We need a brushless steering servo for 1/8-scale off-road cars. The buyers are rental tracks that run their own fleets and pay for every repair. They throw a servo away when one gear goes, and they're tired of it. A track hand should be able to change a worn gear at the bench in 15 minutes with a screwdriver, without touching the electronics. We'd make 3,000 a year, and each should cost us no more than about €80.

It has to give 70 kg cm (6.86 N m) at its peak on 8.4 V, do 60 degrees in 0.10 s unloaded, and turn through 180 degrees. It should hold 1.5 N m for as long as a driver leans on the wheel, with no more than 1.5 degrees of slop at the arm. Keep it under 90 g. It lives outdoors from -20 to 60 °C, in dust and splashes. The cars have the standard bay: a 40 x 20 mm case, with the output on its centreline 10 mm from one end (half a millimetre either way is fine). Mounting screws sit anywhere from 48 x 10 to 48.9 x 10.4 mm. There's 60 mm of length at the mounting ears, 32 mm of depth below the mounting face and 18 mm above it to the top of the spline. The lead can come out at the output end, where there's 15 mm free. The tracks' arms are about 20 mm long, with a 25-tooth, 5.9 mm spline and an M3 screw. The plug is the usual three-way at 2.54 mm.

We're a small milling and gear-cutting shop. Our finest hob is module 0.3, and our grinder can't get into a bore as small as 2 mm.

---

**What the steering asks for**

Sixty degrees in 0.10 s is 100 rpm at the output. A motor that fits a 20 mm wide case is small, so it must be fast and geared far down. I take a four-pole motor of 32,200 rpm and 0.034 N m peak, which sets the ratio at 322 to 1. If the train passes 64 %, the output gets 0.034 x 322 x 0.64 = 7.0 N m, just over the 6.86 asked.

Peak torque lasts for moments. The winding takes 13.6 A then, and 13.6² x 0.3 ohm is 55 W of heat. At 0.0085 N m, which gives 1.75 N m at the output, it is 3.5 W. The controller therefore cuts a stall back after a second.

**322 to 1 in a room 38 by 18 mm**

| Gear layout | Result |
|---|---|
| Three stages of 6.85 | Even with 9-tooth pinions, 62 teeth of module 0.3 make an 18.6 mm pitch circle; the room is 18.08 wide |
| Four stages, each on its own axis in a row | The centres alone add up to 38.65 mm; the room is 38.08 long |
| Four stages folded onto two pins and the output | Fits; chosen |

The axes stand at x = -10.15, -1.0 and 10.2 from the case's middle. The first three stages share centres of 9.15 mm, so each pair has 61 teeth.

| Stage | Teeth | Module | Face, mm |
|---|---|---|---|
| 1 | 9 / 52 | 0.3 | 1.0 |
| 2 | 11 / 50 | 0.3 | 1.3 |
| 3 | 12 / 49 | 0.3 | 2.3 |
| 4 | 14 / 42 | 0.4 | 4.9 |

The last mesh carries 6.86 / 0.0084 = 817 N. With a form factor of 0.29, its root stress is 817 / (4.9 x 0.4 x 0.29) = 1,440 MPa, so it needs case-hardened steel. Module 0.5 would lower that, but the same 42 teeth would then be 21.7 mm across.

The motor's pinion has a root of only 2.13 mm, too small for a bore, so it is cut on the rotor shaft. The first wheel sees 25 N at its teeth and can be aluminium, which keeps fast-moving mass down.

**Gears on pins that lift out**

The motor stands under gear 2. A tower on the deck covers its pinion and carries gear 2's 1.5 mm pin on its roof. Gear 2 is a hollow drum that stands over the tower, so motor and gear share one axis.

Gears 1 and 3 run on a 2 mm centre pin. Gear 3's pinion bears on it at its bore's ends. The tooth load, 817 / cos 20° = 869 N, puts 525 N on the lower end, 3.1 mm above the bush. The bending moment is 525 x 3.1 x 6.8 / 9.9 = 1,118 N mm, or about 1,420 MPa; the load on gear 3's own wheel brings it to about 1,470. That is roughly three quarters of a hardened pin's yield. A 1.5 mm pin would see over 3,300 MPa.

Both pins slide in their seats and spare gears come with their pressed parts fitted, so nobody needs a press to change a gear. Steel bushes hold the centre pin, because the upper one sees about 320 MPa at stall, more than the aluminium round it would bear.

**Output shaft, bearings and stop**

Wheel, shaft and spline are one piece in two 6 x 10 x 2.5 bearings, 8.9 mm apart. The lower one sits inside the gear on a deck boss and takes 74 % of the tooth load: 645 N at stall and 141 N at 1.5 N m, against a static rating of about 220 N. A 20 mm arm can add 179 N at stall, and the boss then bends at 136 MPa at its root (824 x 4.35 / 26.4). The shaft is weakest in torsion at the 5.4 mm undercut, bored for M3, with 245 MPa.

A 2 mm pin on the gear meets the top cover 4 degrees past each end of the driven travel. At full torque it would bend: 1,072 N at a 1.45 mm lever is 1,980 MPa. It is a backstop and a reference for calibration; the controller ends the normal travel.

**Reading the output from the bottom**

One board lies under the motor and reads two magnets, one on the rotor's tail and one on a brass shaft that hangs from the output gear through the deck. No wire has to reach the gear room. The motor's three pins solder straight into the board. A silicone pad leads its heat to the bottom cover, and six grooves add cooling surface to the case.

The three-core lead leaves through a grommet at the output end. A slack loop inside lets the board come 20 mm out of the case.

**A case that opens at the gears only**

Long screws through all three case parts would save four, but every gear change would open the electronics too. Each cover has its own four M2 screws instead.

At this volume the cost aim favours milling. I assume €30,000 for three casting dies. Over one year's servos that adds €10 each, and the bearing and pin seats would still need milling.

| Pieces | Material | Process | What it asks of the shape |
|---|---|---|---|
| Middle case, two covers | 6061-T6 | milled, black anodised | cutter radii; square grooves for a disc cutter |
| Output gear | 16MnCr5 | turned, hobbed, spline broached, hardened, ground | undercut where the broach runs out |
| Wheels 2 and 3 | 16MnCr5 | turned, broached, hobbed, hardened | toothed through-hole |
| Three pinions | 16MnCr5 | turned, hobbed, hardened, ground at one end | separate from the wheels, so the hob runs clear; bores sized before hardening |
| Rotor shaft | 16MnCr5 | turned, hobbed, hardened, ground | pinion at one end |
| Wheel 1 | 7075-T6 | turned, broached, hobbed, anodised | teeth thinned for the coat |
| Bushes | 42CrMo4 | turned | plain rings |
| Motor can | 11SMnPb30 | turned, drilled, nickelled | round steps |
| Motor end cap | 6061-T6 | turned, drilled | round steps |
| Sensor shaft | brass C360 | turned | round |
| Board | FR4 | etched, reflowed | flat, one screw |
| Thermal pad | silicone | die-cut | flat |

Motor set, bearings, pins, magnets, rings, screws, grommet and plug are bought.

**Building it, and changing a gear**

The lower bush is pressed in and the motor goes up from below, held by two screws from the deck. Lead, board, pad and bottom cover follow. From above, gear 1 slides in sideways under the tower's roof. Then come the pins, gear 2, the output, gear 3, the upper bearing, the shaft ring, grease and the top cover.

For a repair, four screws free the top cover. The upper bearing slides off by hand, and all the gears but the motor's pinion come out in reverse order. The bottom stays shut.

**Check against the brief**

| Target | Verdict |
|---|---|
| 6.86 N m peak | To be tested: 7.0 worked out, for moments only, and past the static limits of bearings and flanks |
| 60 degrees in 0.10 s | Just missed: ratio and motor speed give 0.10 s with no margin. That is the bare motor's speed, which the train's drag lowers, so it needs a faster winding |
| 1.5 N m lasting | To be tested for heat: 1.75 worked out |
| 180 degrees | Met; stops 4 degrees beyond each end |
| Slop under 1.5 degrees | To be tested; estimate 1 degree |
| Under 90 g | Met: 78 g |
| Bay, output position | Met: 40 x 20 case, 54.5 over the ears, 28.2 below the mounting face, 16.1 above; output 9.8 from the end |
| Lead within 15 mm | Met: about 11 with the lead bent aside |
| Mounting screws, arm, plug | Met: slots on 48.5 x 10.2 take both patterns; 25 teeth, M3; 2.54 pitch |
| -20 to 60 °C, dust, splashes | To be tested; rings at both joints and the shaft |
| Gear change in 15 minutes | Missed for the motor's pinion, which is part of the rotor shaft and sits behind the soldered board; to be tested for the other gears. The pinion's spare is a closed lower half, with motor, board and lead, to which the hand moves the other gears. It will be dear: would the tracks pay for it? |
| €80 | Not costed; the milled case and the bought motor set, bearings and pins serve it, but machining times and part prices must be added up before release |
| 3,000 a year, our tools | Tools met: no casting dies, no hob finer than 0.3, no ground 2 mm bores. The volume isn't shown: machine hours for 9,000 milled case parts and 24,000 hobbed pieces a year have to be worked out |

The overloads in the gear train come only partly from the bay's size: its width limits the diameters, but 32 - 28.2 = 3.8 mm of depth and 18 - 16.1 = 1.9 mm above the ears are unused. Wider teeth and a second lower bearing have to be worked out for that room. At stall the gear teeth alone load the lower bearing to 2.9 times its static rating, and the flanks of the last two meshes pass their static limit. A 20 mm arm adds 343 N at the spline, which is 522 N on the upper bearing, or up to 746 N with the teeth's other 869 - 645 = 224 N, and up to 179 N more on the lower. Counted stalls must show how long bearings and gears last; will the tracks then replace them as wearing parts, or take a lower peak? The standard plug is rated for about 3 A and sees over twice that at stall. To keep it from overheating, the controller holds its r.m.s. current to 3 A, which allows a second at 7.5 A every (7.5 / 3)² = 6.25 s. The winding's lasting 3.5 W allows one only every 55 / 3.5 = 16 s, or later if the driver leans on the wheel in between, and a driver who wants full torque sooner gets less. There is no brake, so holding takes power. A new output gear brings a new magnet angle, so its zero must be taught again. For this, and after a change of lower half, the hand leaves the arm off and switches on with the car's own radio held at full lock. The controller then runs gently to both stops before any other move, as a wrong zero could drive the stop pin into the cover at full torque. It stores the zero only if the stops lie about 180 + 2 x 4 = 188 degrees apart, which a fitted arm would hardly allow; otherwise it stays still. A spare lower half comes without a zero and won't move until it is taught. The controller can't tell a new output gear from the old one, so a slip in the gear's bag gives these steps, and a hand who skips them still risks the pin. To end that, a jig must set every magnet at one angle to the stop pin, well within the 4 degrees. The model's notes have the controller find its zeros at the final test only; this teaching and the 3 A limit aren't in them yet.

The model that follows has no cure for the overloads, nor a motor pinion that can be changed alone. I'm holding its release for the buyer's two answers and the open work above.

design.py (build123d, millimetres) builds the pieces and their assembly, and ends with product, the parts list, where each made piece names the folder of its shop programs. Its other words: bodies: what moves as one, the first standing still; joins: how the copies of a body hold; joints: a tree, each at 0 in the pose drawn; couples: gears, screws, belts and cables; cables: drawn only; order: each copy with the way it comes from, and how far; show: about six seconds of the product at work; set: formed after fitting; beside: lies by the product; yearly: how many are made in a year; spec: the ratings, loads, sizes and flows of such a product; drives: what moves each axis. Part 1 of 2:

FILE: design.py
"""Standard-size brushless servo, 70 kg cm."""

import math
from collections import namedtuple

from build123d import *


def polar(r, degrees):
    return r * math.cos(math.radians(degrees)), r * math.sin(math.radians(degrees))


# Names that end in _Z are heights above the base of the closed servo.

# ---- Case
LENGTH, WIDTH, CORNER_R = 40, 20, 1.3
SEAM_Z, DECK_Z, ROOF_Z = 4.4, 24.4, 38.3
GROOVES, GROOVE_Z, GROOVE_PITCH, GROOVE_W, GROOVE_DEPTH = 6, 8.4, 2.25, 1.2, 0.7  # square-bottomed, for the disc cutter
GROOVE_END_DEPTH, GROOVE_RAMP_X, GROOVE_RAMP_Y, GROOVE_RAMP_R = 0.3, 14, 3, 6  # the grooves' floors rise toward the corners
LIP_L, LIP_W, LIP_CUT, LIP_R, LIP_WALL, LIP_UP = 38, 18, 4.6, 2.4, 0.8, 1.5
LIP_DOWN = 1.2  # the same lip locates the bottom cover
LIP_PLAY = 0.04  # a side, in both covers
RING_CORD, REBATE_W, REBATE_H = 0.6, 0.47, 0.8  # joint rings and their room in the covers
SCREW_X, SCREW_Y, SCREW_D, SCREW_PITCH, SCREW_CLEAR = 18.2, 8.1, 2, 0.4, 2.3
SCREW_HEAD_D, SCREW_HEAD_H = 3.5, 1.3  # JIS B 1111 pan head, which stays inside the 40 x 20 outline
SCREW_GRIP, THREAD_DEPTH, TAP_HOLE_DEPTH = 3, 3.7, 4.5
BOTTOM_SCREW_L, TOP_SCREW_L = 5, 14
RELIEF_L, RELIEF_W, RELIEF_R = 4, 4.2, 2.1
RELIEF_Z = SEAM_Z + SCREW_GRIP - BOTTOM_SCREW_L
FLOOR_Z, FLOOR_INSET = 1.2, 1.2  # inside of the bottom cover
CAVITY_Z, CAVITY_W, CAVITY_INSET, CAVITY_R = 17.5, 14.8, 1, 3.2  # room over the board
SMALL_SCREW_D, SMALL_SCREW_PITCH, SMALL_SCREW_CLEAR = 1.6, 0.35, 1.8  # ISO 4762, for motor and board
LEAD_IN, RING_EDGE = 0.2, 0.12
CORNERS = [(i * SCREW_X, j * SCREW_Y) for i in (-1, 1) for j in (-1, 1)]

# ---- Gear train: 52/9 x 50/11 x 49/12 x 42/14 = 322 to 1, so 32,200 rpm at the rotor is 600 degrees a second
PRESSURE_ANGLE, BACKLASH = 20, 0.02  # the backlash comes off each tooth
ANODISED_BACKLASH = 0.07  # the first wheel's teeth leave room for their hard coat and for the scatter of the motor's seat
Teeth = namedtuple("Teeth", "count module shift stub backlash", defaults=[0, BACKLASH])  # shift, and what is taken off the tips, in modules
MOTOR_PINION, FIRST_WHEEL = Teeth(9, 0.3, 0.3), Teeth(52, 0.3, -0.3, backlash=ANODISED_BACKLASH)
FIRST_PINION, SECOND_WHEEL = Teeth(11, 0.3, 0.7, 0.2), Teeth(50, 0.3, -0.7)  # the large shift leaves a rim round the centre pin
SECOND_PINION, THIRD_WHEEL = Teeth(12, 0.3, 0.3), Teeth(49, 0.3, -0.3)
THIRD_PINION, OUTPUT_WHEEL = Teeth(14, 0.4, 0.3), Teeth(42, 0.4, -0.3)
OUTPUT_X = 10.2
CENTRE_X = OUTPUT_X - OUTPUT_WHEEL.module * (OUTPUT_WHEEL.count + THIRD_PINION.count) / 2
MOTOR_X = CENTRE_X - THIRD_WHEEL.module * (THIRD_WHEEL.count + SECOND_PINION.count) / 2
END_PLAY, TOOTH_CHAMFER = 0.05, 0.15
PRESS = 0.02  # interference on the diameter, where the hole is ground or reamed
RUN, SNUG = 0.03, 0.02  # play on the diameter of a gear on its pin, and of a pin in its seat

# ---- Pins and bushes: both pins lift out by hand, so that the gears can be changed
CENTRE_PIN_D, CENTRE_PIN_L, CENTRE_PIN_Z = 2, 14, 22.8
SHORT_PIN_D, SHORT_PIN_L, SHORT_PIN_Z = 1.5, 9.8, 27.8
BUSH_D, BUSH_L, BUSH_BOSS_D, BUSH_PROUD, BUSH_EDGE = 4, 2.5, 7, 0.2, 0.1  # tempered steel, at both ends of the centre pin
BUSH_FIT = 0.04  # interference in a milled seat; it closes the bore by 0.01
PIN_BUSH_D, PIN_BUSH_L = 3, 1.2  # at the short pin's upper end
TOWER_D, TOWER_Z = 6, 29.7  # covers the motor pinion, inside gear 2's drum
TOWER_BORE_D, TOWER_BORE_Z = 3.9, 26.8
GATE_W, GATE_Z, GATE_H = 16.4, CENTRE_PIN_Z + BUSH_L - BUSH_PROUD, 2.4  # gear 1 slides in here between tower and output boss

# ---- Compound gears: each pinion's ground-down end is pressed through a toothed hole in its wheel
GEAR1_Z = CENTRE_PIN_Z + BUSH_L + END_PLAY
FIRST_WHEEL_H, FIRST_PINION_H, FIRST_SPIGOT_D = 1, 3, 3.8
GEAR2_Z, SECOND_WHEEL_H = 26.7, 1.3
DRUM_D, DRUM_Z, DRUM_CHAMFER = 10, 31.3, 0.35
DRUM_BORE_D, DRUM_ROOF = 8, 1.4
SECOND_PINION_Z, SECOND_PINION_TOP_Z, SECOND_SPIGOT_D = TOWER_Z + END_PLAY, 36.5, 4
GEAR3_Z, THIRD_WHEEL_H = 33.8, 2.3
DISH_D, DISH_FLOOR_D, DISH_DEPTH = 13.2, 11.8, 1
THIRD_PINION_Z, THIRD_SPIGOT_D = GEAR1_Z + FIRST_PINION_H + END_PLAY, 6.3
DISH_Z = GEAR3_Z + THIRD_WHEEL_H - DISH_DEPTH
SECOND_PINION_H, THIRD_PINION_H = SECOND_PINION_TOP_Z - SECOND_PINION_Z, DISH_Z - THIRD_PINION_Z
BORE_EDGE, MOUTH_D, MOUTH_L = 0.1, 1.6, 0.9  # the pinions' bores; the second's is eased at its lower end
KEY_DEPTH, KEY_GRIP, KEY_FIT = 1.2, 0.005, 0.04  # the hole's teeth, in modules; interference at each flank, and over the tips
STAKE_H = 0.3  # countersink in gear 3's dish, into which the tips of its pinion's teeth are staked

# ---- Output gear and its two open MR106 bearings
OUTPUT_Z, HUB_D, OUTPUT_TEETH_Z, OUTPUT_FACE_Z = 27.2, 14.6, 28.6, 33.5
SHAFT_D, UPPER_BEARING_Z, SPLINE_Z, SPLINE_TOP_Z, OUTPUT_CHAMFER = 6.5, 36.4, 40.3, 44.3, 0.3
SPLINE_TEETH, SPLINE_D, SPLINE_ROOT_D, FLUTE_R = 25, 5.9, 5.45, 0.36  # 25T servo spline, tapped M3
UNDERCUT_D, UNDERCUT_H, JOURNAL_EDGE = 5.4, 0.5, 0.1  # the spline's broach runs out here, above the shaft ring's land
JOURNAL_TOP_Z = SPLINE_Z - UNDERCUT_H
SHAFT_FILLET = 0.5
ARM_THREAD_D, ARM_THREAD_PITCH, ARM_THREAD_DEPTH, ARM_HOLE_DEPTH = 3, 0.5, 6, 7
BEARING_BORE, BEARING_D, BEARING_W, BEARING_RACE, BALL_D, BALLS = 6, 10, 2.5, 0.55, 1.2, 10
LOWER_BEARING_Z, BOSS_SHOULDER_D, BOSS_Z = GATE_Z + GATE_H, 6.8, 29.8
POCKET_RELIEF_D, POCKET_RELIEF_H = 9, 0.3  # clears the lower bearing's inner ring
BEARING_FIT, BEARING_SLIP = 0.004, 0.01  # a ring that is fitted on the bench is pressed on; one that is fitted in the case slides into place
JOURNAL_D, POCKET_D = BEARING_BORE - BEARING_SLIP, BEARING_D - BEARING_FIT
SHAFT_RING_CORD = 0.8
OUTPUT_PLAY = 0.15  # end play under the top cover
STOP_PIN_D, STOP_PIN_L, STOP_PIN_R, STOP_PIN_TOP_Z = 2, 6, 6.4, 36
STOP_HOLE_DEPTH = OUTPUT_FACE_Z - STOP_PIN_TOP_Z + STOP_PIN_L
TRAVEL, OUTPUT_ANGLE = 180, -33  # mid-travel has the stop pin on +x
OVERTRAVEL = 4  # degrees from each end of the driven travel to its stop

CAN_D, CAN_BORE_D, CAN_Z, CAN_TOP_Z, CAN_FRONT = 16.5, 15.5, 6.8, 22.3, 2
CAN_STEP_D, NOSE_D, NOSE_H, NOSE_HOLE_D, MOTOR_BORE_D = 14.8, 7, 0.9, 4.2, 16.7
MOTOR_SCREW_L, MOTOR_SCREW_R, MOTOR_SCREW_ANGLE, MOTOR_SCREW_POCKET_D = 3, 5.4, 135, 3.3
MOTOR_SCREW_Z = CAN_TOP_Z - CAN_FRONT + MOTOR_SCREW_L
MOTOR_SCREWS = [polar(MOTOR_SCREW_R, MOTOR_SCREW_ANGLE + turn) for turn in (0, 180)]
CAP_FLANGE_H, CAP_SPIGOT_H, CAP_HUB_D, CAP_HOLE_D, CAP_SEAT_DEPTH, CAP_FIT = 0.6, 1.4, 7, 4.4, 2.2, 0.05
CAP_Z = CAN_Z - CAP_FLANGE_H
MOTOR_BEARING_D, MOTOR_BEARING_W, MOTOR_BEARING_RACE, REAR_BEARING_Z = 5, 2, 0.4, 8  # MR52
FRONT_BEARING_Z = CAN_TOP_Z - MOTOR_BEARING_W
SLOTS, STACK_Z, STACK_H, STATOR_BORE_D, YOKE, POLE_W, SHOE, SLOT_MOUTH = 6, 10.4, 8, 8.6, 1, 2, 0.6, 1
COIL_R, COIL_DEPTH, COIL_BUILD, STAR_RING_H, STAR_RING_W = 5, 1.2, 1.4, 0.4, 0.9
STAR_RING_Z = STACK_Z - COIL_BUILD - STAR_RING_H / 2
TERMINAL_D, TERMINAL_R, TERMINAL_STEP, TERMINAL_Z, TERMINAL_CLEAR = 0.8, 5.8, 40, 2.8, 1.6
TERMINALS = [polar(TERMINAL_R, k * TERMINAL_STEP) for k in (-1, 0, 1)]
SLEEVE_D, SLEEVE_Z = 1.3, 5.6  # insulates each terminal where it passes the end cap
DOWEL_D, DOWEL_L, DOWEL_X, DOWEL_Z, DOWEL_HOLE_D, DOWEL_CLEAR = 1, 18, -6.8, 5.6, 1.1, 1.2  # through a pole's root; it clocks stator, can, end cap and case
ROTOR_D, ROTOR_HUB_D, ROTOR_SHAFT_D, ROTOR_Z = 8, 2.7, 2, 5.8
ROTOR_JOURNAL_D, MOTOR_PINION_TOP_Z = ROTOR_SHAFT_D + BEARING_FIT, GEAR1_Z + FIRST_WHEEL_H

# ---- Angle sensing, board and lead
ROTOR_MAGNET_D, OUTPUT_MAGNET_D, MAGNET_POCKET_D, MAGNET_H = 4, 3, 3.1, 2  # magnetised across; 40 and 80 mT at their chips
SENSOR_Z, SENSOR_D, SENSOR_CUP_D, SENSOR_CUP_H, SENSOR_HOLE_D = 6.2, 3.6, 4, 3, 4.2  # it goes through the deck with the output gear
SENSOR_SEAT_D, SENSOR_SEAT_H, SENSOR_SEAT_Z = 3, 3.5, LOWER_BEARING_Z + BEARING_W + POCKET_RELIEF_H
BOARD_T, BOARD_PLAY, BOARD_HOLE_D = 1, 0.15, 1.1
BOARD_Z = SEAM_Z - BOARD_T
BOARD_SCREW, BOARD_SCREW_L, BOARD_BOSS_D = (OUTPUT_X, 6), 4, 3.4  # holds the board beside the output's encoder
PAD_L, PAD_W, PAD_T, PAD_R, PAD_Z, PAD_PLAY = 11, 12, 3, 1.5, 0.8, 0.4  # under the bridges; centred, so that the bottom cover fits either way round
LEAD_Z, CORE_D, CORE_PITCH, CORE_PAD_X, CORE_PAD_Y, CORE_PAD_STEP = 9.2, 1.3, 1.4, 10.8, -4.7, 2.2
CORE_PADS = [(CORE_PAD_X - k * CORE_PAD_STEP, CORE_PAD_Y + k * CORE_D) for k in (-1, 0, 1)]  # ground, supply, signal
SLACK_R = 4  # a loop of lead beside the sensor shaft lets the board come 20 mm out of the case
PORT_L, PORT_H = 5.8, 3
GROMMET_SQUEEZE, GROMMET_BOOT, GROMMET_L, GROMMET_TAPER = 0.15, 0.8, 3.5, 15
BARB_H, BARB_L, BARB_TAPER = 0.5, 1.2, 30
PLUG_L, PLUG_W, PLUG_H, PLUG_PITCH, PLUG_KEY, PLUG_SOCKET = 14.5, 7.9, 2.7, 2.54, 0.7, 1  # JR servo plug
LEAD_BEND_R = 5.3
LOOP_X, LOOP_Y, LOOP_R, LOOP_Z, LOOP_QUARTERS = 24, 24, 10, 7, 16
PLUG_PLACE = Location((LOOP_X + LOOP_R + 6, LOOP_Y + 3, 0), (0, 0, 90))

# ---- Top cover
GEAR_ROOM_Z, CEILING_Z, GEAR_ROOM_D, ROOF_BEVEL = 33.9, 36.6, 15.8, 1
STOP_ROOM_R, STOP_CORNER_R, SEAT_MOUTH_D = 7.8, 1.3, 10.6
COVER_BUSH_Z, SEAT_Z = DISH_Z + 2 * END_PLAY, UPPER_BEARING_Z + BEARING_W + OUTPUT_PLAY
DOME_D, DOME_Z, DOME_CHAMFER, SPLINE_CLEAR = 13.6, SPLINE_Z - 0.2, 0.8, 6.2  # an arm that takes the whole spline stays clear of the dome
RING_SEAT_D, RING_SEAT_H, RING_SEAT_EDGE = 7.35, 0.75, 0.1  # squeezes the shaft ring by 15 %
TOP_SCREW_Z = DECK_Z - SCREW_GRIP + TOP_SCREW_L
TAB_L, TAB_T, TAB_Z, TAB_R = 54.5, 2.5, 28.2, 2
MOUNT_L, MOUNT_W, MOUNT_D, MOUNT_SLOT = 48.5, 10.2, 4.4, 2.8  # standard servo bay, 48 x 10 to 48.9 x 10.4
COVER_PLACE = Location((58, -15, 0), (0, 0, 50))

GEAR_STEEL, CASE_ALLOY, WHEEL_ALLOY = "case-hardening steel 16MnCr5", "aluminium 6061-T6", "aluminium 7075-T6"
BRASS, BUSH_STEEL, CAN_STEEL = "brass C360", "alloy steel 42CrMo4", "free-cutting steel 11SMnPb30"
UPRIGHT = (Align.CENTER, Align.CENTER, Align.MIN)


# ---------------------------------------------------------------- outlines


def level(z):
    return Plane.XY.offset(z)


def tip_d(teeth):
    return teeth.module * (teeth.count + 2 + 2 * teeth.shift - 2 * teeth.stub)


def root_d(teeth):
    return teeth.module * (teeth.count - 2.5 + 2 * teeth.shift)


def base_d(teeth):
    return teeth.module * teeth.count * math.cos(math.radians(PRESSURE_ANGLE))


def half_tooth(teeth, r, grown=0):
    """Degrees from the middle of a tooth to its involute flank, at radius r."""
    pressure, rolled = math.radians(PRESSURE_ANGLE), math.acos(min(1, base_d(teeth) / 2 / r))
    thickness = teeth.module * (math.pi / 2 + 2 * teeth.shift * math.tan(pressure)) - teeth.backlash
    return math.degrees(thickness / (teeth.module * teeth.count) + math.tan(pressure) - pressure - math.tan(rolled) + rolled + grown / r)


def toothed(teeth, inner_d=None, outer_d=None, grown=0):
    """Involute teeth between two circles, root and tip if none are given; the first tooth points along +x."""
    low, high = (inner_d or root_d(teeth)) / 2, (outer_d or tip_d(teeth)) / 2
    foot, step = max(low, base_d(teeth) / 2), 360 / teeth.count
    with BuildSketch(mode=Mode.PRIVATE) as gear:
        with BuildLine():
            for middle in (k * step for k in range(teeth.count)):
                flank = lambda r, side: polar(r, middle + side * half_tooth(teeth, r, grown))
                for side in (-1, 1):
                    ThreePointArc(flank(foot, side), flank((foot + high) / 2, side), flank(high, side))
                    if foot > low:
                        Line(flank(low, side), flank(foot, side))
                ThreePointArc(flank(high, -1), polar(high, middle), flank(high, 1))
                ThreePointArc(flank(low, 1), polar(low, middle + step / 2), polar(low, middle + step - half_tooth(teeth, low, grown)))
        make_face()
    return gear.sketch


def key_hole(pinion, spigot_d):
    """The toothed hole of a wheel: tight on the tips and flanks of its pinion's spigot."""
    return toothed(pinion, spigot_d - 2 * KEY_DEPTH * pinion.module, spigot_d, -KEY_GRIP)


def half_section(*points):
    """Half of a turned piece, as (diameter, z) corners."""
    with BuildSketch(Plane.XZ, mode=Mode.PRIVATE) as section:
        with BuildLine():
            Polyline([(d / 2, z) for d, z in points], close=True)
        make_face()
    return section.sketch


def lip_outline(grown=0, radius=None, width=None):
    """The eight-sided outline of the lips, grown outward or shrunk inward."""
    x, y = LIP_L / 2 + grown, (width or LIP_W + 2 * grown) / 2
    slant = (LIP_L + LIP_W) / 2 - LIP_CUT + grown * math.sqrt(2)
    half = [(x, x - slant), (x, slant - x), (slant - y, y), (y - slant, y)]
    with BuildSketch(mode=Mode.PRIVATE) as outline:
        Polygon(*half, *[(-a, -b) for a, b in half], align=None)
        fillet(outline.vertices(), radius or LIP_R + grown)
    return outline.sketch


def case_outline():
    with BuildSketch(mode=Mode.PRIVATE) as outline:
        RectangleRounded(LENGTH, WIDTH, CORNER_R)
    return outline.sketch


def groove_floor():
    """Deep along the middle of each side, and shallow round the screws in the corners."""
    x, y = LENGTH / 2 - GROOVE_END_DEPTH, WIDTH / 2 - GROOVE_END_DEPTH
    quarter = [(LENGTH / 2 - GROOVE_DEPTH, GROOVE_RAMP_Y), (x, y), (GROOVE_RAMP_X, WIDTH / 2 - GROOVE_DEPTH)]
    half = [*quarter, *[(-a, b) for a, b in reversed(quarter)]]
    with BuildSketch(mode=Mode.PRIVATE) as floor:
        Polygon(*half, *[(-a, -b) for a, b in half], align=None)
        fillet(floor.vertices().sort_by_distance((0, 0))[-4:], CORNER_R - GROOVE_END_DEPTH)
        fillet(floor.vertices().sort_by_distance((0, 0))[:8], GROOVE_RAMP_R)
    return floor.sketch


def cavity_outline():
    """From the motor's axis to the output end; it leaves a ledge for the board along both sides, and a boss for its screw."""
    with BuildSketch(mode=Mode.PRIVATE) as outline:
        add(lip_outline(-CAVITY_INSET, width=CAVITY_W))
        with Locations(BOARD_SCREW):
            Circle(BOARD_BOSS_D / 2, mode=Mode.SUBTRACT)
        offset(amount=-CAVITY_R)  # in and out again rounds the corners, and blends the boss into the wall
        offset(amount=CAVITY_R)
        with Locations((MOTOR_X, 0)):
            Rectangle(LENGTH, WIDTH, align=(Align.MIN, Align.CENTER), mode=Mode.INTERSECT)
            Circle(MOTOR_BORE_D / 2 - LEAD_IN)
    return outline.sketch


def corner_reliefs():
    """Room for the four screw heads, open to the corners."""
    with BuildSketch(mode=Mode.PRIVATE) as reliefs:
        with GridLocations(LENGTH, WIDTH, 2, 2):
            RectangleRounded(2 * RELIEF_L, 2 * RELIEF_W, RELIEF_R)
    return reliefs.sketch


def upper_room():
    """Under the top cover's ceiling: room for gears 2 and 3, the way in for the bearing, and the stop pin's recess."""
    with BuildSketch(mode=Mode.PRIVATE) as recess:
        with Locations((OUTPUT_X, 0)):
            Circle(STOP_ROOM_R)
        with Locations((OUTPUT_X + polar(STOP_PIN_R, TRAVEL / 2 + OVERTRAVEL)[0] - STOP_PIN_D / 2, 0)):  # its two ends stop the pin
            Rectangle(LENGTH, WIDTH, align=(Align.MIN, Align.CENTER), mode=Mode.INTERSECT)
        fillet(recess.vertices().group_by(Axis.X)[0], STOP_CORNER_R)
    with BuildSketch(mode=Mode.PRIVATE) as room:
        add(recess.sketch)
        with Locations((OUTPUT_X, 0)):
            Circle(SEAT_MOUTH_D / 2)
        with Locations(((CENTRE_X + MOTOR_X) / 2, 0)):
            SlotCenterToCenter(CENTRE_X - MOTOR_X, GEAR_ROOM_D)
    return room.sketch


def tab_outline():
    with BuildSketch(mode=Mode.PRIVATE) as tabs:
        RectangleRounded(TAB_L, WIDTH, TAB_R)
        with GridLocations(MOUNT_L, MOUNT_W, 2, 2):
            Circle(MOUNT_D / 2, mode=Mode.SUBTRACT)
        with GridLocations(TAB_L, MOUNT_W, 2, 2):
            Rectangle(TAB_L - MOUNT_L, MOUNT_SLOT, mode=Mode.SUBTRACT)
    return tabs.sketch


def board_outline():
    return lip_outline(-LIP_WALL - BOARD_PLAY)


def nest_outline():
    with BuildSketch(mode=Mode.PRIVATE) as outline:
        RectangleRounded(PAD_L + 2 * PAD_PLAY, PAD_W + 2 * PAD_PLAY, PAD_R + PAD_PLAY)
    return outline.sketch


def tapped_hole(d, pitch, thread_depth, hole_depth):
    """Half of a blind thread with its countersink and drill point, going down from z = 0."""
    core = d - pitch
    return half_section((0, 0), (d + pitch / 2, 0), (d, -pitch / 4), (d, -thread_depth), (core, -thread_depth), (core, -hole_depth), (0, -hole_depth - 0.3 * core))


def rim(part, z, d=None):
    """The edges of a piece that lie at height z; with d, only the circle of that diameter."""
    edges = part.edges().filter_by(Plane.XY).filter_by_position(Axis.Z, z - 0.001, z + 0.001)
    return edges.filter_by(GeomType.CIRCLE).filter_by(lambda e: abs(2 * e.radius - d) < 0.001) if d else edges


# ---------------------------------------------------------------- case


def make_middle_case():
    with BuildPart() as screw_hole:
        revolve(tapped_hole(SCREW_D, SCREW_PITCH, THREAD_DEPTH, TAP_HOLE_DEPTH), Axis.Z)
    with BuildPart() as small_hole:
        revolve(tapped_hole(SMALL_SCREW_D, SMALL_SCREW_PITCH, THREAD_DEPTH, TAP_HOLE_DEPTH), Axis.Z)
    with BuildPart() as case:
        extrude(level(SEAM_Z) * case_outline(), DECK_Z - SEAM_Z)
        with BuildSketch(*[level(GROOVE_Z + k * GROOVE_PITCH) for k in range(GROOVES)]):  # cooling grooves
            Rectangle(LENGTH + 2, WIDTH + 2)
            add(groove_floor(), mode=Mode.SUBTRACT)
        extrude(amount=GROOVE_W, mode=Mode.SUBTRACT)
        for z, height in ((DECK_Z, LIP_UP), (SEAM_Z, -LIP_DOWN)):  # a lip for each cover
            with BuildSketch(level(z)):
                add(lip_outline())
                add(lip_outline(-LIP_WALL), mode=Mode.SUBTRACT)
            extrude(amount=height)
            chamfer(case.faces().filter_by(Plane.XY).sort_by(Axis.Z)[-1 if height > 0 else 0].outer_wire().edges(), LEAD_IN)

        # deck: the tower over the motor pinion, and the bosses of the centre bush and the lower bearing
        with Locations((MOTOR_X, 0, DECK_Z)):
            Cylinder(TOWER_D / 2, TOWER_Z - DECK_Z, align=UPRIGHT)
        with Locations((CENTRE_X, 0, DECK_Z)):
            Cylinder(BUSH_BOSS_D / 2, GATE_Z - DECK_Z, align=UPRIGHT)
        with Locations((OUTPUT_X, 0, DECK_Z)):
            Cylinder(BOSS_SHOULDER_D / 2, LOWER_BEARING_Z - DECK_Z, align=UPRIGHT)
            Cylinder(JOURNAL_D / 2, BOSS_Z - DECK_Z, align=UPRIGHT)
        chamfer(rim(case, BOSS_Z), OUTPUT_CHAMFER)
        with Locations((CENTRE_X, 0, GATE_Z)):
            Box(GATE_W, 2 * BOSS_SHOULDER_D, GATE_H, align=UPRIGHT, mode=Mode.SUBTRACT)

        # rooms for the motor and the board
        extrude(level(SEAM_Z) * cavity_outline(), CAVITY_Z - SEAM_Z, dir=(0, 0, 1), mode=Mode.SUBTRACT)
        with Locations((MOTOR_X, 0)):
            for d, z in ((MOTOR_BORE_D, CAN_TOP_Z), (NOSE_D, CAN_TOP_Z + NOSE_H + LEAD_IN), (TOWER_BORE_D, TOWER_BORE_Z)):
                Cylinder(d / 2, z, align=UPRIGHT, mode=Mode.SUBTRACT)
        with BuildSketch(Plane.YZ.offset(LENGTH / 2)):
            with Locations((0, LEAD_Z)):
                SlotOverall(PORT_L, PORT_H)
        extrude(amount=-(LENGTH - LIP_L) / 2 - 2 * CAVITY_INSET, mode=Mode.SUBTRACT)

        # seats along the row of shafts
        with Locations((MOTOR_X, 0, TOWER_Z)):
            Hole((SHORT_PIN_D + SNUG) / 2, TOWER_Z - SHORT_PIN_Z)
        with Locations((CENTRE_X, 0, GATE_Z)):
            Hole(BUSH_D / 2, GATE_Z - CENTRE_PIN_Z)
        with Locations((OUTPUT_X, 0, BOSS_Z)):
            Hole(SENSOR_HOLE_D / 2, BOSS_Z - CAVITY_Z)
        chamfer(rim(case, GATE_Z, BUSH_D) + rim(case, CAN_TOP_Z, NOSE_D), LEAD_IN)
        with Locations(*[(MOTOR_X + x, y, DECK_Z) for x, y in MOTOR_SCREWS]):
            Hole(MOTOR_SCREW_POCKET_D / 2, DECK_Z - MOTOR_SCREW_Z)
            Hole(SMALL_SCREW_CLEAR / 2, DECK_Z - CAN_TOP_Z)
        with Locations((MOTOR_X + DOWEL_X, 0, DECK_Z)):
            Hole(DOWEL_CLEAR / 2, DECK_Z - CAN_TOP_Z)

        # four M2 threads for each cover, and one M1.6 for the board
        with Locations(level(DECK_Z), level(SEAM_Z).rotated((180, 0, 0))):
            with Locations(*CORNERS):
                add(screw_hole.part, mode=Mode.SUBTRACT)
        with Locations(Location((*BOARD_SCREW, SEAM_Z), (180, 0, 0))):
            add(small_hole.part, mode=Mode.SUBTRACT)
    return case.part


def make_bottom_cover():
    with BuildPart() as cover:
        extrude(case_outline(), SEAM_Z)
        extrude(corner_reliefs(), RELIEF_Z, mode=Mode.SUBTRACT)
        # rebate for the joint ring, recess for the lip, floor, and nest for the thermal pad
        extrude(level(SEAM_Z - REBATE_H) * lip_outline(REBATE_W), REBATE_H, mode=Mode.SUBTRACT)
        extrude(level(SEAM_Z - LIP_DOWN - LEAD_IN) * lip_outline(LIP_PLAY), SEAM_Z, mode=Mode.SUBTRACT)
        extrude(level(FLOOR_Z) * lip_outline(-FLOOR_INSET, CAVITY_R), SEAM_Z, mode=Mode.SUBTRACT)
        extrude(level(PAD_Z) * nest_outline(), SEAM_Z, mode=Mode.SUBTRACT)
        with Locations(*CORNERS):
            Hole(SCREW_CLEAR / 2)
    return cover.part


def make_top_cover():
    """Its rim lies on z = 0. The whole piece is."""
    up, boss_z = lambda z: level(z - DECK_Z), COVER_BUSH_Z + BUSH_PROUD
    with BuildPart() as cover:
        extrude(case_outline(), ROOF_Z - DECK_Z)
        chamfer(rim(cover, ROOF_Z - DECK_Z), ROOF_BEVEL)
        extrude(up(TAB_Z) * tab_outline(), TAB_T)
        with Locations((OUTPUT_X, 0, ROOF_Z - DECK_Z)):
            Cylinder(DOME_D / 2, DOME_Z - ROOF_Z, align=UPRIGHT)
        chamfer(rim(cover, DOME_Z - DECK_Z), DOME_CHAMFER)
        extrude(up(TOP_SCREW_Z) * corner_reliefs(), ROOF_Z - TOP_SCREW_Z, mode=Mode.SUBTRACT)

        # rebate for the joint ring, room for the gears, and the boss that reaches into gear 3's dish
        extrude(lip_outline(REBATE_W), REBATE_H, mode=Mode.SUBTRACT)
        extrude(lip_outline(LIP_PLAY), GEAR_ROOM_Z - DECK_Z, mode=Mode.SUBTRACT)
        extrude(up(GEAR_ROOM_Z) * upper_room(), CEILING_Z - GEAR_ROOM_Z, mode=Mode.SUBTRACT)
        with Locations((CENTRE_X, 0, boss_z - DECK_Z)):
            Cylinder(BUSH_BOSS_D / 2, CEILING_Z - boss_z, align=UPRIGHT)

        # seats of the two bushes, the upper bearing and the shaft ring
        for x, d, z in (
            (MOTOR_X, PIN_BUSH_D, CEILING_Z + PIN_BUSH_L),
            (CENTRE_X, BUSH_D, COVER_BUSH_Z + BUSH_L),
            (OUTPUT_X, BEARING_D, SEAT_Z),
            (OUTPUT_X, RING_SEAT_D, SEAT_Z + RING_SEAT_H),
            (OUTPUT_X, SPLINE_CLEAR, DOME_Z),
        ):
            with Locations((x, 0)):
                Cylinder(d / 2, z - DECK_Z, align=UPRIGHT, mode=Mode.SUBTRACT)
        chamfer(rim(cover, boss_z - DECK_Z, BUSH_D) + rim(cover, CEILING_Z - DECK_Z, PIN_BUSH_D) + rim(cover, CEILING_Z - DECK_Z, BEARING_D), LEAD_IN)
        chamfer(rim(cover, SEAT_Z - DECK_Z, RING_SEAT_D), RING_SEAT_EDGE)
        with Locations(*CORNERS):
            Hole(SCREW_CLEAR / 2)
    return cover.part


def plain_bush(bore, d, length):
    """Either end may go in first."""
    with BuildPart() as bush:
        Cylinder(d / 2, length, align=UPRIGHT)
        Hole(bore / 2)
        chamfer(bush.edges().filter_by(GeomType.CIRCLE), BUSH_EDGE)
    return bush.part


def make_centre_bush():
    return plain_bush(CENTRE_PIN_D + SNUG, BUSH_D + BUSH_FIT, BUSH_L)


def make_pin_bush():
    return plain_bush(SHORT_PIN_D + SNUG, PIN_BUSH_D + BUSH_FIT, PIN_BUSH_L)


# ---------------------------------------------------------------- gears


def pinion_blank(teeth, height, bore, spigot_d, spigot_h):
    """A pinion before its teeth are cut, with its spigot at the end z = 0."""
    c, e, tip, spigot = TOOTH_CHAMFER, BORE_EDGE, tip_d(teeth), spigot_d + KEY_FIT
    return half_section(
        (bore, e), (bore + 2 * e, 0), (spigot - 2 * c, 0), (spigot, c), (spigot, spigot_h), (tip, spigot_h),
        (tip, height - c), (tip - 2 * c, height), (bore + 2 * e, height), (bore, height - e))


def wheel_rim(teeth, low, high, c=TOOTH_CHAMFER):
    return [(tip_d(teeth) - 2 * c, low), (tip_d(teeth), low + c), (tip_d(teeth), high - c), (tip_d(teeth) - 2 * c, high)]


def tooth_gaps(teeth, z=0):
    """What the hob takes from a blank."""
    with BuildSketch(level(z), mode=Mode.PRIVATE) as gaps:
        Circle(tip_d(teeth) / 2 + 2 * teeth.module)
        add(toothed(teeth, outer_d=tip_d(teeth) + teeth.module / 10), mode=Mode.SUBTRACT)
    return gaps.sketch


def make_first_pinion():
    with BuildPart() as pinion:
        revolve(pinion_blank(FIRST_PINION, FIRST_PINION_H, CENTRE_PIN_D + RUN, FIRST_SPIGOT_D, FIRST_WHEEL_H), Axis.Z)
        extrude(tooth_gaps(FIRST_PINION), FIRST_PINION_H, mode=Mode.SUBTRACT)
    return pinion.part


def make_second_pinion():
    with BuildPart() as pinion:
        revolve(pinion_blank(SECOND_PINION, SECOND_PINION_H, SHORT_PIN_D + RUN, SECOND_SPIGOT_D, DRUM_Z - SECOND_PINION_Z), Axis.Z)
        Cylinder(MOUTH_D / 2, MOUTH_L, align=UPRIGHT, mode=Mode.SUBTRACT)
        extrude(tooth_gaps(SECOND_PINION), SECOND_PINION_H, mode=Mode.SUBTRACT)
    return pinion.part


def make_third_pinion(staked=True):
    """It hangs spigot upward from its wheel."""
    tip, spigot = tip_d(THIRD_PINION), THIRD_SPIGOT_D + KEY_FIT
    with BuildPart() as pinion:
        revolve(pinion_blank(THIRD_PINION, THIRD_PINION_H, CENTRE_PIN_D + RUN, THIRD_SPIGOT_D, DISH_Z - GEAR3_Z), Axis.Z)
        if staked:
            inner = spigot - 4 * TOOTH_CHAMFER
            revolve(half_section((inner, 0), (tip, 0), (tip, STAKE_H - (tip - spigot) / 2), (spigot, STAKE_H), (inner, STAKE_H)), Axis.Z)
        extrude(tooth_gaps(THIRD_PINION), THIRD_PINION_H, mode=Mode.SUBTRACT)
    return pinion.part


def make_first_wheel():
    with BuildPart() as wheel:
        extrude(toothed(FIRST_WHEEL), FIRST_WHEEL_H)
        extrude(key_hole(FIRST_PINION, FIRST_SPIGOT_D), FIRST_WHEEL_H, mode=Mode.SUBTRACT)
    return wheel.part


def make_second_wheel():
    """A wheel under a hollow drum, which stands over the deck's tower."""
    top, c = DRUM_Z - GEAR2_Z, DRUM_CHAMFER
    with BuildPart() as wheel:
        revolve(half_section(
            (0, top - DRUM_ROOF), (DRUM_BORE_D, top - DRUM_ROOF), (DRUM_BORE_D, 0), *wheel_rim(SECOND_WHEEL, 0, SECOND_WHEEL_H),
            (DRUM_D, SECOND_WHEEL_H), (DRUM_D, top - c), (DRUM_D - 2 * c, top), (0, top)), Axis.Z)
        extrude(tooth_gaps(SECOND_WHEEL), SECOND_WHEEL_H, mode=Mode.SUBTRACT)
        extrude(key_hole(SECOND_PINION, SECOND_SPIGOT_D), top, mode=Mode.SUBTRACT)
    return wheel.part


def make_third_wheel():
    floor = THIRD_WHEEL_H - DISH_DEPTH
    with BuildPart() as wheel:
        revolve(half_section(
            (0, 0), *wheel_rim(THIRD_WHEEL, 0, THIRD_WHEEL_H), (DISH_D, THIRD_WHEEL_H), (DISH_FLOOR_D, floor),
            (THIRD_SPIGOT_D + 2 * STAKE_H, floor), (THIRD_SPIGOT_D, floor - STAKE_H), (0, floor - STAKE_H)), Axis.Z)
        extrude(tooth_gaps(THIRD_WHEEL), THIRD_WHEEL_H, mode=Mode.SUBTRACT)
        extrude(key_hole(THIRD_PINION, THIRD_SPIGOT_D), floor, mode=Mode.SUBTRACT)
    return wheel.part


def make_output_gear():
    """Wheel, shaft and spline in one; the stop pin's hole lies on +x."""
    h, c = lambda z: z - OUTPUT_Z, OUTPUT_CHAMFER
    seat = h(LOWER_BEARING_Z + BEARING_W)
    with BuildPart() as gear:
        revolve(half_section(
            (0, h(SENSOR_SEAT_Z)), (POCKET_RELIEF_D, h(SENSOR_SEAT_Z)), (POCKET_RELIEF_D, seat), (POCKET_D, seat), (POCKET_D, c), (POCKET_D + 2 * c, 0),
            (HUB_D - 2 * c, 0), (HUB_D, c), (HUB_D, h(OUTPUT_TEETH_Z)), *wheel_rim(OUTPUT_WHEEL, h(OUTPUT_TEETH_Z), h(OUTPUT_FACE_Z), c),
            (SHAFT_D, h(OUTPUT_FACE_Z)), (SHAFT_D, h(UPPER_BEARING_Z)), (JOURNAL_D, h(UPPER_BEARING_Z)),
            (JOURNAL_D, h(JOURNAL_TOP_Z) - JOURNAL_EDGE), (JOURNAL_D - 2 * JOURNAL_EDGE, h(JOURNAL_TOP_Z)), (UNDERCUT_D, h(JOURNAL_TOP_Z)), (UNDERCUT_D, h(SPLINE_Z)),
            (SPLINE_D, h(SPLINE_Z)), (SPLINE_D, h(SPLINE_TOP_Z) - c), (SPLINE_D - 2 * c, h(SPLINE_TOP_Z)), (0, h(SPLINE_TOP_Z))), Axis.Z)
        fillet(rim(gear, h(OUTPUT_FACE_Z), SHAFT_D), SHAFT_FILLET)
        extrude(tooth_gaps(OUTPUT_WHEEL, h(OUTPUT_TEETH_Z)), OUTPUT_FACE_Z - OUTPUT_TEETH_Z, mode=Mode.SUBTRACT)
        with BuildSketch(level(h(SPLINE_Z))):
            with PolarLocations(SPLINE_ROOT_D / 2 + FLUTE_R, SPLINE_TEETH):
                Circle(FLUTE_R)
        extrude(amount=SPLINE_TOP_Z - SPLINE_Z, mode=Mode.SUBTRACT)
        revolve(level(h(SPLINE_TOP_Z)) * tapped_hole(ARM_THREAD_D, ARM_THREAD_PITCH, ARM_THREAD_DEPTH, ARM_HOLE_DEPTH), Axis.Z, mode=Mode.SUBTRACT)
        with Locations((STOP_PIN_R, 0, h(OUTPUT_FACE_Z))):
            Hole((STOP_PIN_D - PRESS) / 2, STOP_HOLE_DEPTH)
        chamfer(rim(gear, h(OUTPUT_FACE_Z), STOP_PIN_D - PRESS), LEAD_IN)
        with Locations((0, 0, h(SENSOR_SEAT_Z))):  # seat of the sensor shaft
            Cylinder(SENSOR_SEAT_D / 2, SENSOR_SEAT_H, align=UPRIGHT, mode=Mode.SUBTRACT)
        chamfer(rim(gear, h(SENSOR_SEAT_Z), SENSOR_SEAT_D), TOOTH_CHAMFER)
    return gear.part


def make_sensor_shaft():
    """Brings the output's angle down to the board: a spigot above, a cup for the magnet below."""
    c, spigot, shoulder = LEAD_IN, SENSOR_SEAT_D + PRESS, SENSOR_SEAT_Z - SENSOR_Z
    top, flare = shoulder + SENSOR_SEAT_H - 2 * c, SENSOR_CUP_D - SENSOR_D
    with BuildPart() as shaft:
        revolve(half_section(
            (0, MAGNET_H), (MAGNET_POCKET_D, MAGNET_H), (MAGNET_POCKET_D, 0), (SENSOR_CUP_D - 2 * c, 0), (SENSOR_CUP_D, c), (SENSOR_CUP_D, SENSOR_CUP_H),
            (SENSOR_D, SENSOR_CUP_H + flare), (SENSOR_D, shoulder), (spigot, shoulder), (spigot, top - c), (spigot - 2 * c, top), (0, top)), Axis.Z)
    return shaft.part


# ---------------------------------------------------------------- motor


def make_motor_can():
    c, top, step = LEAD_IN, CAN_TOP_Z - CAN_Z, STACK_Z + STACK_H - CAN_Z
    nose, pilot = top + NOSE_H, NOSE_D - PRESS
    with BuildPart() as can:
        revolve(half_section(
            (CAN_BORE_D + 2 * c, 0), (CAN_D, 0), (CAN_D, top - c), (CAN_D - 2 * c, top), (pilot, top), (pilot, nose - c), (pilot - 2 * c, nose),
            (NOSE_HOLE_D, nose), (NOSE_HOLE_D, top), (MOTOR_BEARING_D, top), (MOTOR_BEARING_D, top - CAN_FRONT + c), (MOTOR_BEARING_D + 2 * c, top - CAN_FRONT),
            (CAN_STEP_D, top - CAN_FRONT), (CAN_STEP_D, step), (CAN_BORE_D, step), (CAN_BORE_D, c)), Axis.Z)
        with Locations(*[(x, y, top) for x, y in MOTOR_SCREWS]):
            Hole(SMALL_SCREW_D / 2, CAN_FRONT)
        with Locations((DOWEL_X, 0, top)):
            Hole(DOWEL_HOLE_D / 2, CAN_FRONT)
    return can.part


def make_motor_end_cap():
    c, spigot, web = LEAD_IN, CAN_BORE_D + CAP_FIT, CAP_FLANGE_H + CAP_SPIGOT_H
    hub = REAR_BEARING_Z + MOTOR_BEARING_W - CAP_Z
    with BuildPart() as cap:
        revolve(half_section(
            (CAP_HOLE_D, 0), (CAN_D, 0), (CAN_D, CAP_FLANGE_H), (spigot, CAP_FLANGE_H), (spigot, web - c), (spigot - 2 * c, web), (CAP_HUB_D, web), (CAP_HUB_D, hub),
            (MOTOR_BEARING_D + 2 * c, hub), (MOTOR_BEARING_D, hub - c), (MOTOR_BEARING_D, hub - CAP_SEAT_DEPTH), (CAP_HOLE_D, hub - CAP_SEAT_DEPTH)), Axis.Z)
        with Locations(*TERMINALS):
            Hole(TERMINAL_CLEAR / 2)
        with Locations((DOWEL_X, 0)):
            Hole(DOWEL_CLEAR / 2)
    return cap.part


def make_stator_stack():
    outer = (CAN_BORE_D - RUN) / 2
    with BuildPart() as stack:
        with BuildSketch():
            Circle(STATOR_BORE_D / 2 + SHOE)
            with PolarLocations(STATOR_BORE_D / 2, SLOTS, 180 / SLOTS):
                Rectangle(3 * SHOE, SLOT_MOUTH, mode=Mode.SUBTRACT)
            with PolarLocations(0, SLOTS):
                Rectangle(outer - YOKE / 2, POLE_W, align=(Align.MIN, Align.CENTER))
            Circle(STATOR_BORE_D / 2, mode=Mode.SUBTRACT)
        extrude(amount=STACK_H)
        revolve(half_section((2 * (outer - YOKE), 0), (2 * outer, 0), (2 * outer, STACK_H), (2 * (outer - YOKE), STACK_H)), Axis.Z)
        chamfer(rim(stack, STACK_H, 2 * outer), RING_EDGE)
        with Locations((DOWEL_X, 0)):
            Hole((DOWEL_D + RUN) / 2)
    return stack.part


def make_stator_winding():
    """Six coils, their connecting ring and three terminal pins; z = 0 is the stack's lower face."""
    with BuildPart() as coil:
        with BuildSketch(Plane.YZ.offset(COIL_R)):
            with Locations((0, STACK_H / 2)):
                RectangleRounded(POLE_W + 2 * COIL_BUILD, STACK_H + 2 * COIL_BUILD, COIL_BUILD)
                Rectangle(POLE_W, STACK_H, mode=Mode.SUBTRACT)
        extrude(amount=COIL_DEPTH)
    ring_z = STAR_RING_Z - STACK_Z
    with BuildPart() as winding:
        with PolarLocations(0, SLOTS):
            add(coil.part)
        with BuildSketch(level(ring_z)):
            Circle(TERMINAL_R + STAR_RING_W / 2)
            Circle(TERMINAL_R - STAR_RING_W / 2, mode=Mode.SUBTRACT)
        extrude(amount=STAR_RING_H)
        with BuildSketch(level(ring_z)):
            with Locations(*TERMINALS):
                Circle(TERMINAL_D / 2)
        extrude(amount=TERMINAL_Z - STAR_RING_Z)
    return winding.part


def make_rotor_shaft():
    """The pinion is too small for a bore, so it is cut on the shaft; its lower end bears on the front bearing."""
    c, tip, shoulder, top = TOOTH_CHAMFER, tip_d(MOTOR_PINION), CAN_TOP_Z - ROTOR_Z, MOTOR_PINION_TOP_Z - ROTOR_Z
    with BuildPart() as shaft:
        revolve(half_section(
            (0, 0), (ROTOR_JOURNAL_D - 2 * c, 0), (ROTOR_JOURNAL_D, c), (ROTOR_JOURNAL_D, shoulder), (ROTOR_HUB_D, shoulder),
            (tip, shoulder + (tip - ROTOR_HUB_D) / 2), (tip, top - c), (tip - 2 * c, top), (0, top)), Axis.Z)
        extrude(tooth_gaps(MOTOR_PINION, shoulder), top - shoulder, mode=Mode.SUBTRACT)
    return shaft.part


def make_rotor():
    """Four-pole magnet on a sleeve that spaces the two bearings; z = 0 is the magnet's lower face."""
    low, high = REAR_BEARING_Z + MOTOR_BEARING_W - STACK_Z, FRONT_BEARING_Z - STACK_Z
    with BuildPart() as rotor:
        Cylinder(ROTOR_D / 2, STACK_H, align=UPRIGHT)
        with Locations((0, 0, low)):
            Cylinder(ROTOR_HUB_D / 2, high - low, align=UPRIGHT)
        Hole((ROTOR_SHAFT_D + RUN) / 2)
    return rotor.part


# ---------------------------------------------------------------- board, pad and bought parts


def make_control_board():
    with BuildPart() as board:
        extrude(board_outline(), BOARD_T)
        with Locations(*[(MOTOR_X + x, y) for x, y in TERMINALS], *CORE_PADS):
            Hole(BOARD_HOLE_D / 2)
        with Locations(BOARD_SCREW):
            Hole(SMALL_SCREW_CLEAR / 2)
    return board.part


def make_thermal_pad():
    with BuildPart() as pad:
        with BuildSketch():
            RectangleRounded(PAD_L, PAD_W, PAD_R)
        extrude(amount=PAD_T)
    return pad.part


def make_sleeve(bore, d, height):
    """A plain bought ring: a magnet, a terminal's sleeve, or a ring of a bearing."""
    with BuildPart() as sleeve:
        Cylinder(d / 2, height, align=UPRIGHT)
        Hole(bore / 2)
        chamfer(sleeve.edges().filter_by(GeomType.CIRCLE), RING_EDGE)
    return sleeve.part


def make_pin(d, length):
    with BuildPart() as pin:
        Cylinder(d / 2, length, align=UPRIGHT)
        chamfer(pin.edges().filter_by(GeomType.CIRCLE), min(d / 10, LEAD_IN))
    return pin.part


def make_bearing_ring(bore, d):
    """One ring of an open MR106, with its raceway."""
    with BuildPart() as ring:
        add(make_sleeve(bore, d, BEARING_W))
        with Locations((0, 0, BEARING_W / 2)):
            Torus((BEARING_BORE + BEARING_D) / 4, BALL_D / 2, mode=Mode.SUBTRACT)
    return ring.part


def make_bearing_balls():
    pitch_r, cage = (BEARING_BORE + BEARING_D) / 4, BALL_D / 3
    with BuildPart() as balls:
        with BuildSketch(level((BEARING_W - cage) / 2)):
            Circle(pitch_r + cage / 2)
            Circle(pitch_r - cage / 2, mode=Mode.SUBTRACT)
        extrude(amount=BALL_D - cage / 2)
        with Locations((0, 0, BEARING_W / 2)):
            with PolarLocations(pitch_r, BALLS):
                Sphere((BALL_D - PRESS) / 2)
    return balls.part


def make_shaft_ring():
    with BuildPart() as ring:
        Torus((BEARING_BORE + SHAFT_RING_CORD) / 2, SHAFT_RING_CORD / 2)
    return ring.part


def make_joint_ring():
    """A round ring as it lies in a cover's rebate; z = 0 is its middle plane."""
    grown = (RING_CORD + REBATE_W) / 4
    with BuildPart() as ring:
        with BuildSketch(Plane.YZ):
            with Locations((LIP_W / 2 + grown, 0)):
                Circle(RING_CORD / 2)
        sweep(path=lip_outline(grown).wire())
    return ring.part


def make_grommet():
    """Along x, from the case's outer face: a tapered barb inside, whose square back takes a pull on the lead, a neck in the wall, and a boot outside."""
    wall = (LENGTH - LIP_L) / 2 + CAVITY_INSET
    with BuildPart() as grommet:
        for start, length, grown, taper in ((-wall, -BARB_L, BARB_H, BARB_TAPER), (-wall, wall, GROMMET_SQUEEZE, 0), (0, GROMMET_L, GROMMET_BOOT, GROMMET_TAPER)):
            with BuildSketch(Plane.YZ.offset(start)):
                SlotOverall(PORT_L + 2 * grown, PORT_H + 2 * grown)
            extrude(amount=length, taper=taper)
        with BuildSketch(Plane.YZ):
            with GridLocations(CORE_PITCH, 0, 3, 1):
                Circle(CORE_D / 2)
        extrude(amount=GROMMET_L, both=True, mode=Mode.SUBTRACT)
    return grommet.part


def make_plug():
    """The lead enters at x = 0; two bevelled edges key it."""
    with BuildPart() as plug:
        Box(PLUG_L, PLUG_W, PLUG_H, align=(Align.MIN, Align.CENTER, Align.MIN))
        chamfer(plug.edges().filter_by(Axis.X).group_by(Axis.Z)[-1], PLUG_KEY)
        with BuildSketch(Plane.YZ.offset(PLUG_L)):
            with Locations(*[(k * PLUG_PITCH, PLUG_H / 2) for k in (-1, 0, 1)]):
                Rectangle(PLUG_SOCKET, PLUG_SOCKET)
        extrude(amount=-PLUG_L / 2, mode=Mode.SUBTRACT)
    return plug.part


def make_pan_screw(length):
    """JIS B 1111, M2."""
    with BuildPart() as screw:
        Cylinder(SCREW_HEAD_D / 2, SCREW_HEAD_H, align=UPRIGHT)
        fillet(rim(screw, SCREW_HEAD_H), 0.6)
        with Locations((0, 0, -length)):
            Cylinder(SCREW_D / 2, length, align=UPRIGHT)
        chamfer(rim(screw, -length), 0.24)
        with BuildSketch(level(SCREW_HEAD_H)):
            Rectangle(2, 0.5)
            Rectangle(0.5, 2)
        extrude(amount=-1, mode=Mode.SUBTRACT)
    return screw.part


def make_cap_screw(length):
    """ISO 4762, M1.6."""
    with BuildPart() as screw:
        Cylinder(1.5, 1.6, align=UPRIGHT)
        with Locations((0, 0, -length)):
            Cylinder(SMALL_SCREW_D / 2, length, align=UPRIGHT)
        chamfer(rim(screw, 1.6) + rim(screw, -length), 0.15)
        with BuildSketch(level(1.6)):
            RegularPolygon(0.75, 6, major_radius=False)
        extrude(amount=-0.8, mode=Mode.SUBTRACT)
    return screw.part


# ---------------------------------------------------------------- pose


def meshed(wheel, angle, pinion, toward):
    """How far a pinion is turned to mesh with a wheel at that angle; toward is the way from the wheel to the pinion."""
    return (toward + 180 + 180 / pinion.count - (angle - toward) * wheel.count / pinion.count) % (360 / pinion.count)


GEAR3_ANGLE = meshed(OUTPUT_WHEEL, OUTPUT_ANGLE, THIRD_PINION, 180)
GEAR2_ANGLE = meshed(THIRD_WHEEL, GEAR3_ANGLE, SECOND_PINION, 180)
GEAR1_ANGLE = meshed(SECOND_WHEEL, GEAR2_ANGLE, FIRST_PINION, 0)
ROTOR_ANGLE = meshed(FIRST_WHEEL, GEAR1_ANGLE, MOTOR_PINION, 180)


def at(x, z, angle=0):
    return Location((x, 0, z), (0, 0, angle))

def lead_core(k):
    """The way of one core, from its hole in the board, round the slack loop and through the grommet to the plug; k is -1, 0 or 1."""
    inlet, outlet = LIP_L / 2 - CAVITY_INSET - BARB_L, LENGTH / 2 + GROMMET_L
    (pad_x, lane), slack_x = CORE_PADS[k + 1], CORE_PADS[-1][0] - SLACK_R
    way = [
        ((pad_x, lane, SEAM_Z), (0, 0, 1)),
        ((pad_x - SLACK_R, lane, SEAM_Z + SLACK_R), (-1, 0, 0)),
        ((slack_x - SLACK_R, lane, SEAM_Z + 2 * SLACK_R), (0, 0, 1)),
        ((slack_x, lane, SEAM_Z + 3 * SLACK_R), (1, 0, 0)),
        ((inlet - SLACK_R + 0.2 * k, -2.5 + 1.8 * k, LEAD_Z + 1.5 + 0.5 * k), (1, 3, -2)),  # it swings past the sensor shaft
        ((inlet, k * CORE_PITCH, LEAD_Z), (1, 0, 0)),
        ((outlet, k * CORE_PITCH, LEAD_Z), (1, 0, 0)),
        ((outlet + LEAD_BEND_R - k * CORE_PITCH, LEAD_BEND_R, LEAD_Z), (0, 1, 0)),
    ]
    for n in range(LOOP_QUARTERS):
        x, y = polar(LOOP_R - k * CORE_PITCH, 90 * n)
        way.append(((LOOP_X + x, LOOP_Y + y, LOOP_Z + (CORE_D / 2 - LOOP_Z) * n / (LOOP_QUARTERS - 1)), (*polar(1, 90 * n + 90), 0)))
    way.append(((PLUG_PLACE * Pos(0, k * PLUG_PITCH, PLUG_H / 2)).position, (0, 1, 0)))
    return [["frame", list(point), list(heading)] for point, heading in way]


if __name__ == "__main__":
    flip = Rot(180, 0, 0)
    centre_bush, joint_ring = make_centre_bush(), make_joint_ring()
    inner_ring, outer_ring = make_bearing_ring(BEARING_BORE, BEARING_BORE + 2 * BEARING_RACE), make_bearing_ring(BEARING_D - 2 * BEARING_RACE, BEARING_D)
    balls = make_bearing_balls()
    motor_inner = make_sleeve(ROTOR_SHAFT_D, ROTOR_SHAFT_D + 2 * MOTOR_BEARING_RACE, MOTOR_BEARING_W)
    motor_outer = make_sleeve(ROTOR_SHAFT_D + 2 * MOTOR_BEARING_RACE + END_PLAY, MOTOR_BEARING_D, MOTOR_BEARING_W)
    bottom_screw, top_screw, motor_screw = make_pan_screw(BOTTOM_SCREW_L), make_pan_screw(TOP_SCREW_L), make_cap_screw(MOTOR_SCREW_L)
    terminal_sleeve = make_sleeve(TERMINAL_D, SLEEVE_D, STAR_RING_Z - SLEEVE_Z)
    output_bearings = [at(OUTPUT_X, z) for z in (LOWER_BEARING_Z, UPPER_BEARING_Z)]
    motor_bearings = [at(MOTOR_X, z) for z in (FRONT_BEARING_Z, REAR_BEARING_Z)]
    assembly = Compound(children=[
        Location() * make_middle_case(),  # Middle case-1
        Location() * make_bottom_cover(),  # Bottom cover-1
        *[Pos(x, y, RELIEF_Z) * flip * bottom_screw for x, y in CORNERS],  # Bottom screw, thread lock
        at(0, SEAM_Z - REBATE_H / 2) * joint_ring,  # Joint ring-1
        at(CENTRE_X, CENTRE_PIN_Z) * centre_bush,  # Centre bush-1
        at(CENTRE_X, CENTRE_PIN_Z) * make_pin(CENTRE_PIN_D, CENTRE_PIN_L),  # Centre pin-1
        at(MOTOR_X, SHORT_PIN_Z) * make_pin(SHORT_PIN_D, SHORT_PIN_L),  # Short pin-1
        at(MOTOR_X, CAN_Z) * make_motor_can(),  # Motor can-1
        at(MOTOR_X, CAP_Z) * make_motor_end_cap(),  # Motor end cap-1
        at(MOTOR_X, STACK_Z) * make_stator_stack(),  # Motor stator-1
        at(MOTOR_X, STACK_Z) * make_stator_winding(),  # Motor winding-1
        *[Pos(MOTOR_X + x, y, SLEEVE_Z) * terminal_sleeve for x, y in TERMINALS],  # Terminal sleeve
        at(MOTOR_X + DOWEL_X, DOWEL_Z) * make_pin(DOWEL_D, DOWEL_L),  # Motor dowel-1
        at(MOTOR_X, STACK_Z) * make_rotor(),  # Motor rotor-1
        *[place * motor_inner for place in motor_bearings],  # Motor bearing inner ring
        *[place * motor_outer for place in motor_bearings],  # Motor bearing outer ring
        *[Pos(MOTOR_X + x, y, MOTOR_SCREW_Z) * motor_screw for x, y in MOTOR_SCREWS],  # Motor screw, thread lock
        at(MOTOR_X, ROTOR_Z) * make_sleeve(ROTOR_SHAFT_D + RUN, ROTOR_MAGNET_D, MAGNET_H),  # Rotor encoder magnet-1
        at(MOTOR_X, ROTOR_Z, ROTOR_ANGLE) * make_rotor_shaft(),  # Rotor pinion shaft-1
        at(CENTRE_X, GEAR1_Z, GEAR1_ANGLE) * make_first_wheel(),  # First wheel-1
        at(CENTRE_X, GEAR1_Z, GEAR1_ANGLE) * make_first_pinion(),  # First pinion-1
        at(MOTOR_X, GEAR2_Z, GEAR2_ANGLE) * make_second_wheel(),  # Second wheel-1
        at(MOTOR_X, SECOND_PINION_Z, GEAR2_ANGLE) * make_second_pinion(),  # Second pinion-1
        at(CENTRE_X, GEAR3_Z, GEAR3_ANGLE) * make_third_wheel(),  # Third wheel-1
        at(CENTRE_X, DISH_Z, GEAR3_ANGLE) * flip * make_third_pinion(),  # Third pinion-1
        at(OUTPUT_X, OUTPUT_Z, OUTPUT_ANGLE) * make_output_gear(),  # Output gear-1
        at(OUTPUT_X, STOP_PIN_TOP_Z - STOP_PIN_L, OUTPUT_ANGLE) * Pos(STOP_PIN_R, 0) * make_pin(STOP_PIN_D, STOP_PIN_L),  # Stop pin-1
        *[place * inner_ring for place in output_bearings],  # Output bearing inner ring
        *[place * outer_ring for place in output_bearings],  # Output bearing outer ring
        *[place * balls for place in output_bearings],  # Output bearing balls
        at(OUTPUT_X, UPPER_BEARING_Z + BEARING_W + SHAFT_RING_CORD / 2) * make_shaft_ring(),  # Shaft ring-1
        at(OUTPUT_X, SENSOR_Z) * make_sensor_shaft(),  # Sensor shaft-1
        at(OUTPUT_X, SENSOR_Z) * make_pin(OUTPUT_MAGNET_D, MAGNET_H),  # Output encoder magnet-1
        at(0, BOARD_Z) * make_control_board(),  # Control board-1
        Pos(*BOARD_SCREW, BOARD_Z) * flip * make_cap_screw(BOARD_SCREW_L),  # Board screw, thread lock-1
        at(0, PAD_Z) * make_thermal_pad(),  # Thermal pad-1
        at(LENGTH / 2, LEAD_Z) * make_grommet(),  # Lead grommet-1
        PLUG_PLACE * make_plug(),  # Supply plug-1
        COVER_PLACE * make_top_cover(),  # Top cover-1
        COVER_PLACE * at(CENTRE_X, COVER_BUSH_Z - DECK_Z) * centre_bush,  # Centre bush-2
        COVER_PLACE * at(0, REBATE_H / 2) * joint_ring,  # Joint ring-2
        COVER_PLACE * at(MOTOR_X, CEILING_Z - DECK_Z) * make_pin_bush(),  # Pin bush-1
        *[COVER_PLACE * Pos(x, y, TOP_SCREW_L) * top_screw for x, y in CORNERS],  # Top screw, thread lock
    ])


def copies(name, count):
    return [f"{name}-{k + 1}" for k in range(count)]


def put(names, way, travel):
    return {"put": [names] if isinstance(names, str) else names, "from": way, "travel": travel}


def hinge(name, x, z, **more):
    return {"name": name, "type": "hinge", "on": "frame", "moves": name, "at": [x, 0, z], "axis": [0, 0, 1], **more}


def stage(follows, drive, pinion, wheel, between):
    return {"follows": follows, "drive": drive, "ratio": -wheel.count / pinion.count, "between": between}


def output_bearing(n):
    return [f"Output bearing {part}-{n}" for part in ("inner ring", "outer ring", "balls")]


def case_screw(length, grams):
    thread = {"male": True, "d": SCREW_D, "pitch": SCREW_PITCH, "from": [0, 0, 0], "to": [0, 0, -length]}
    return {"bought": f"pan head screw M2x{length}, cross recess, JIS B 1111", "material": "steel", "finish": "blackened steel", "grams": grams, "threads": [thread]}
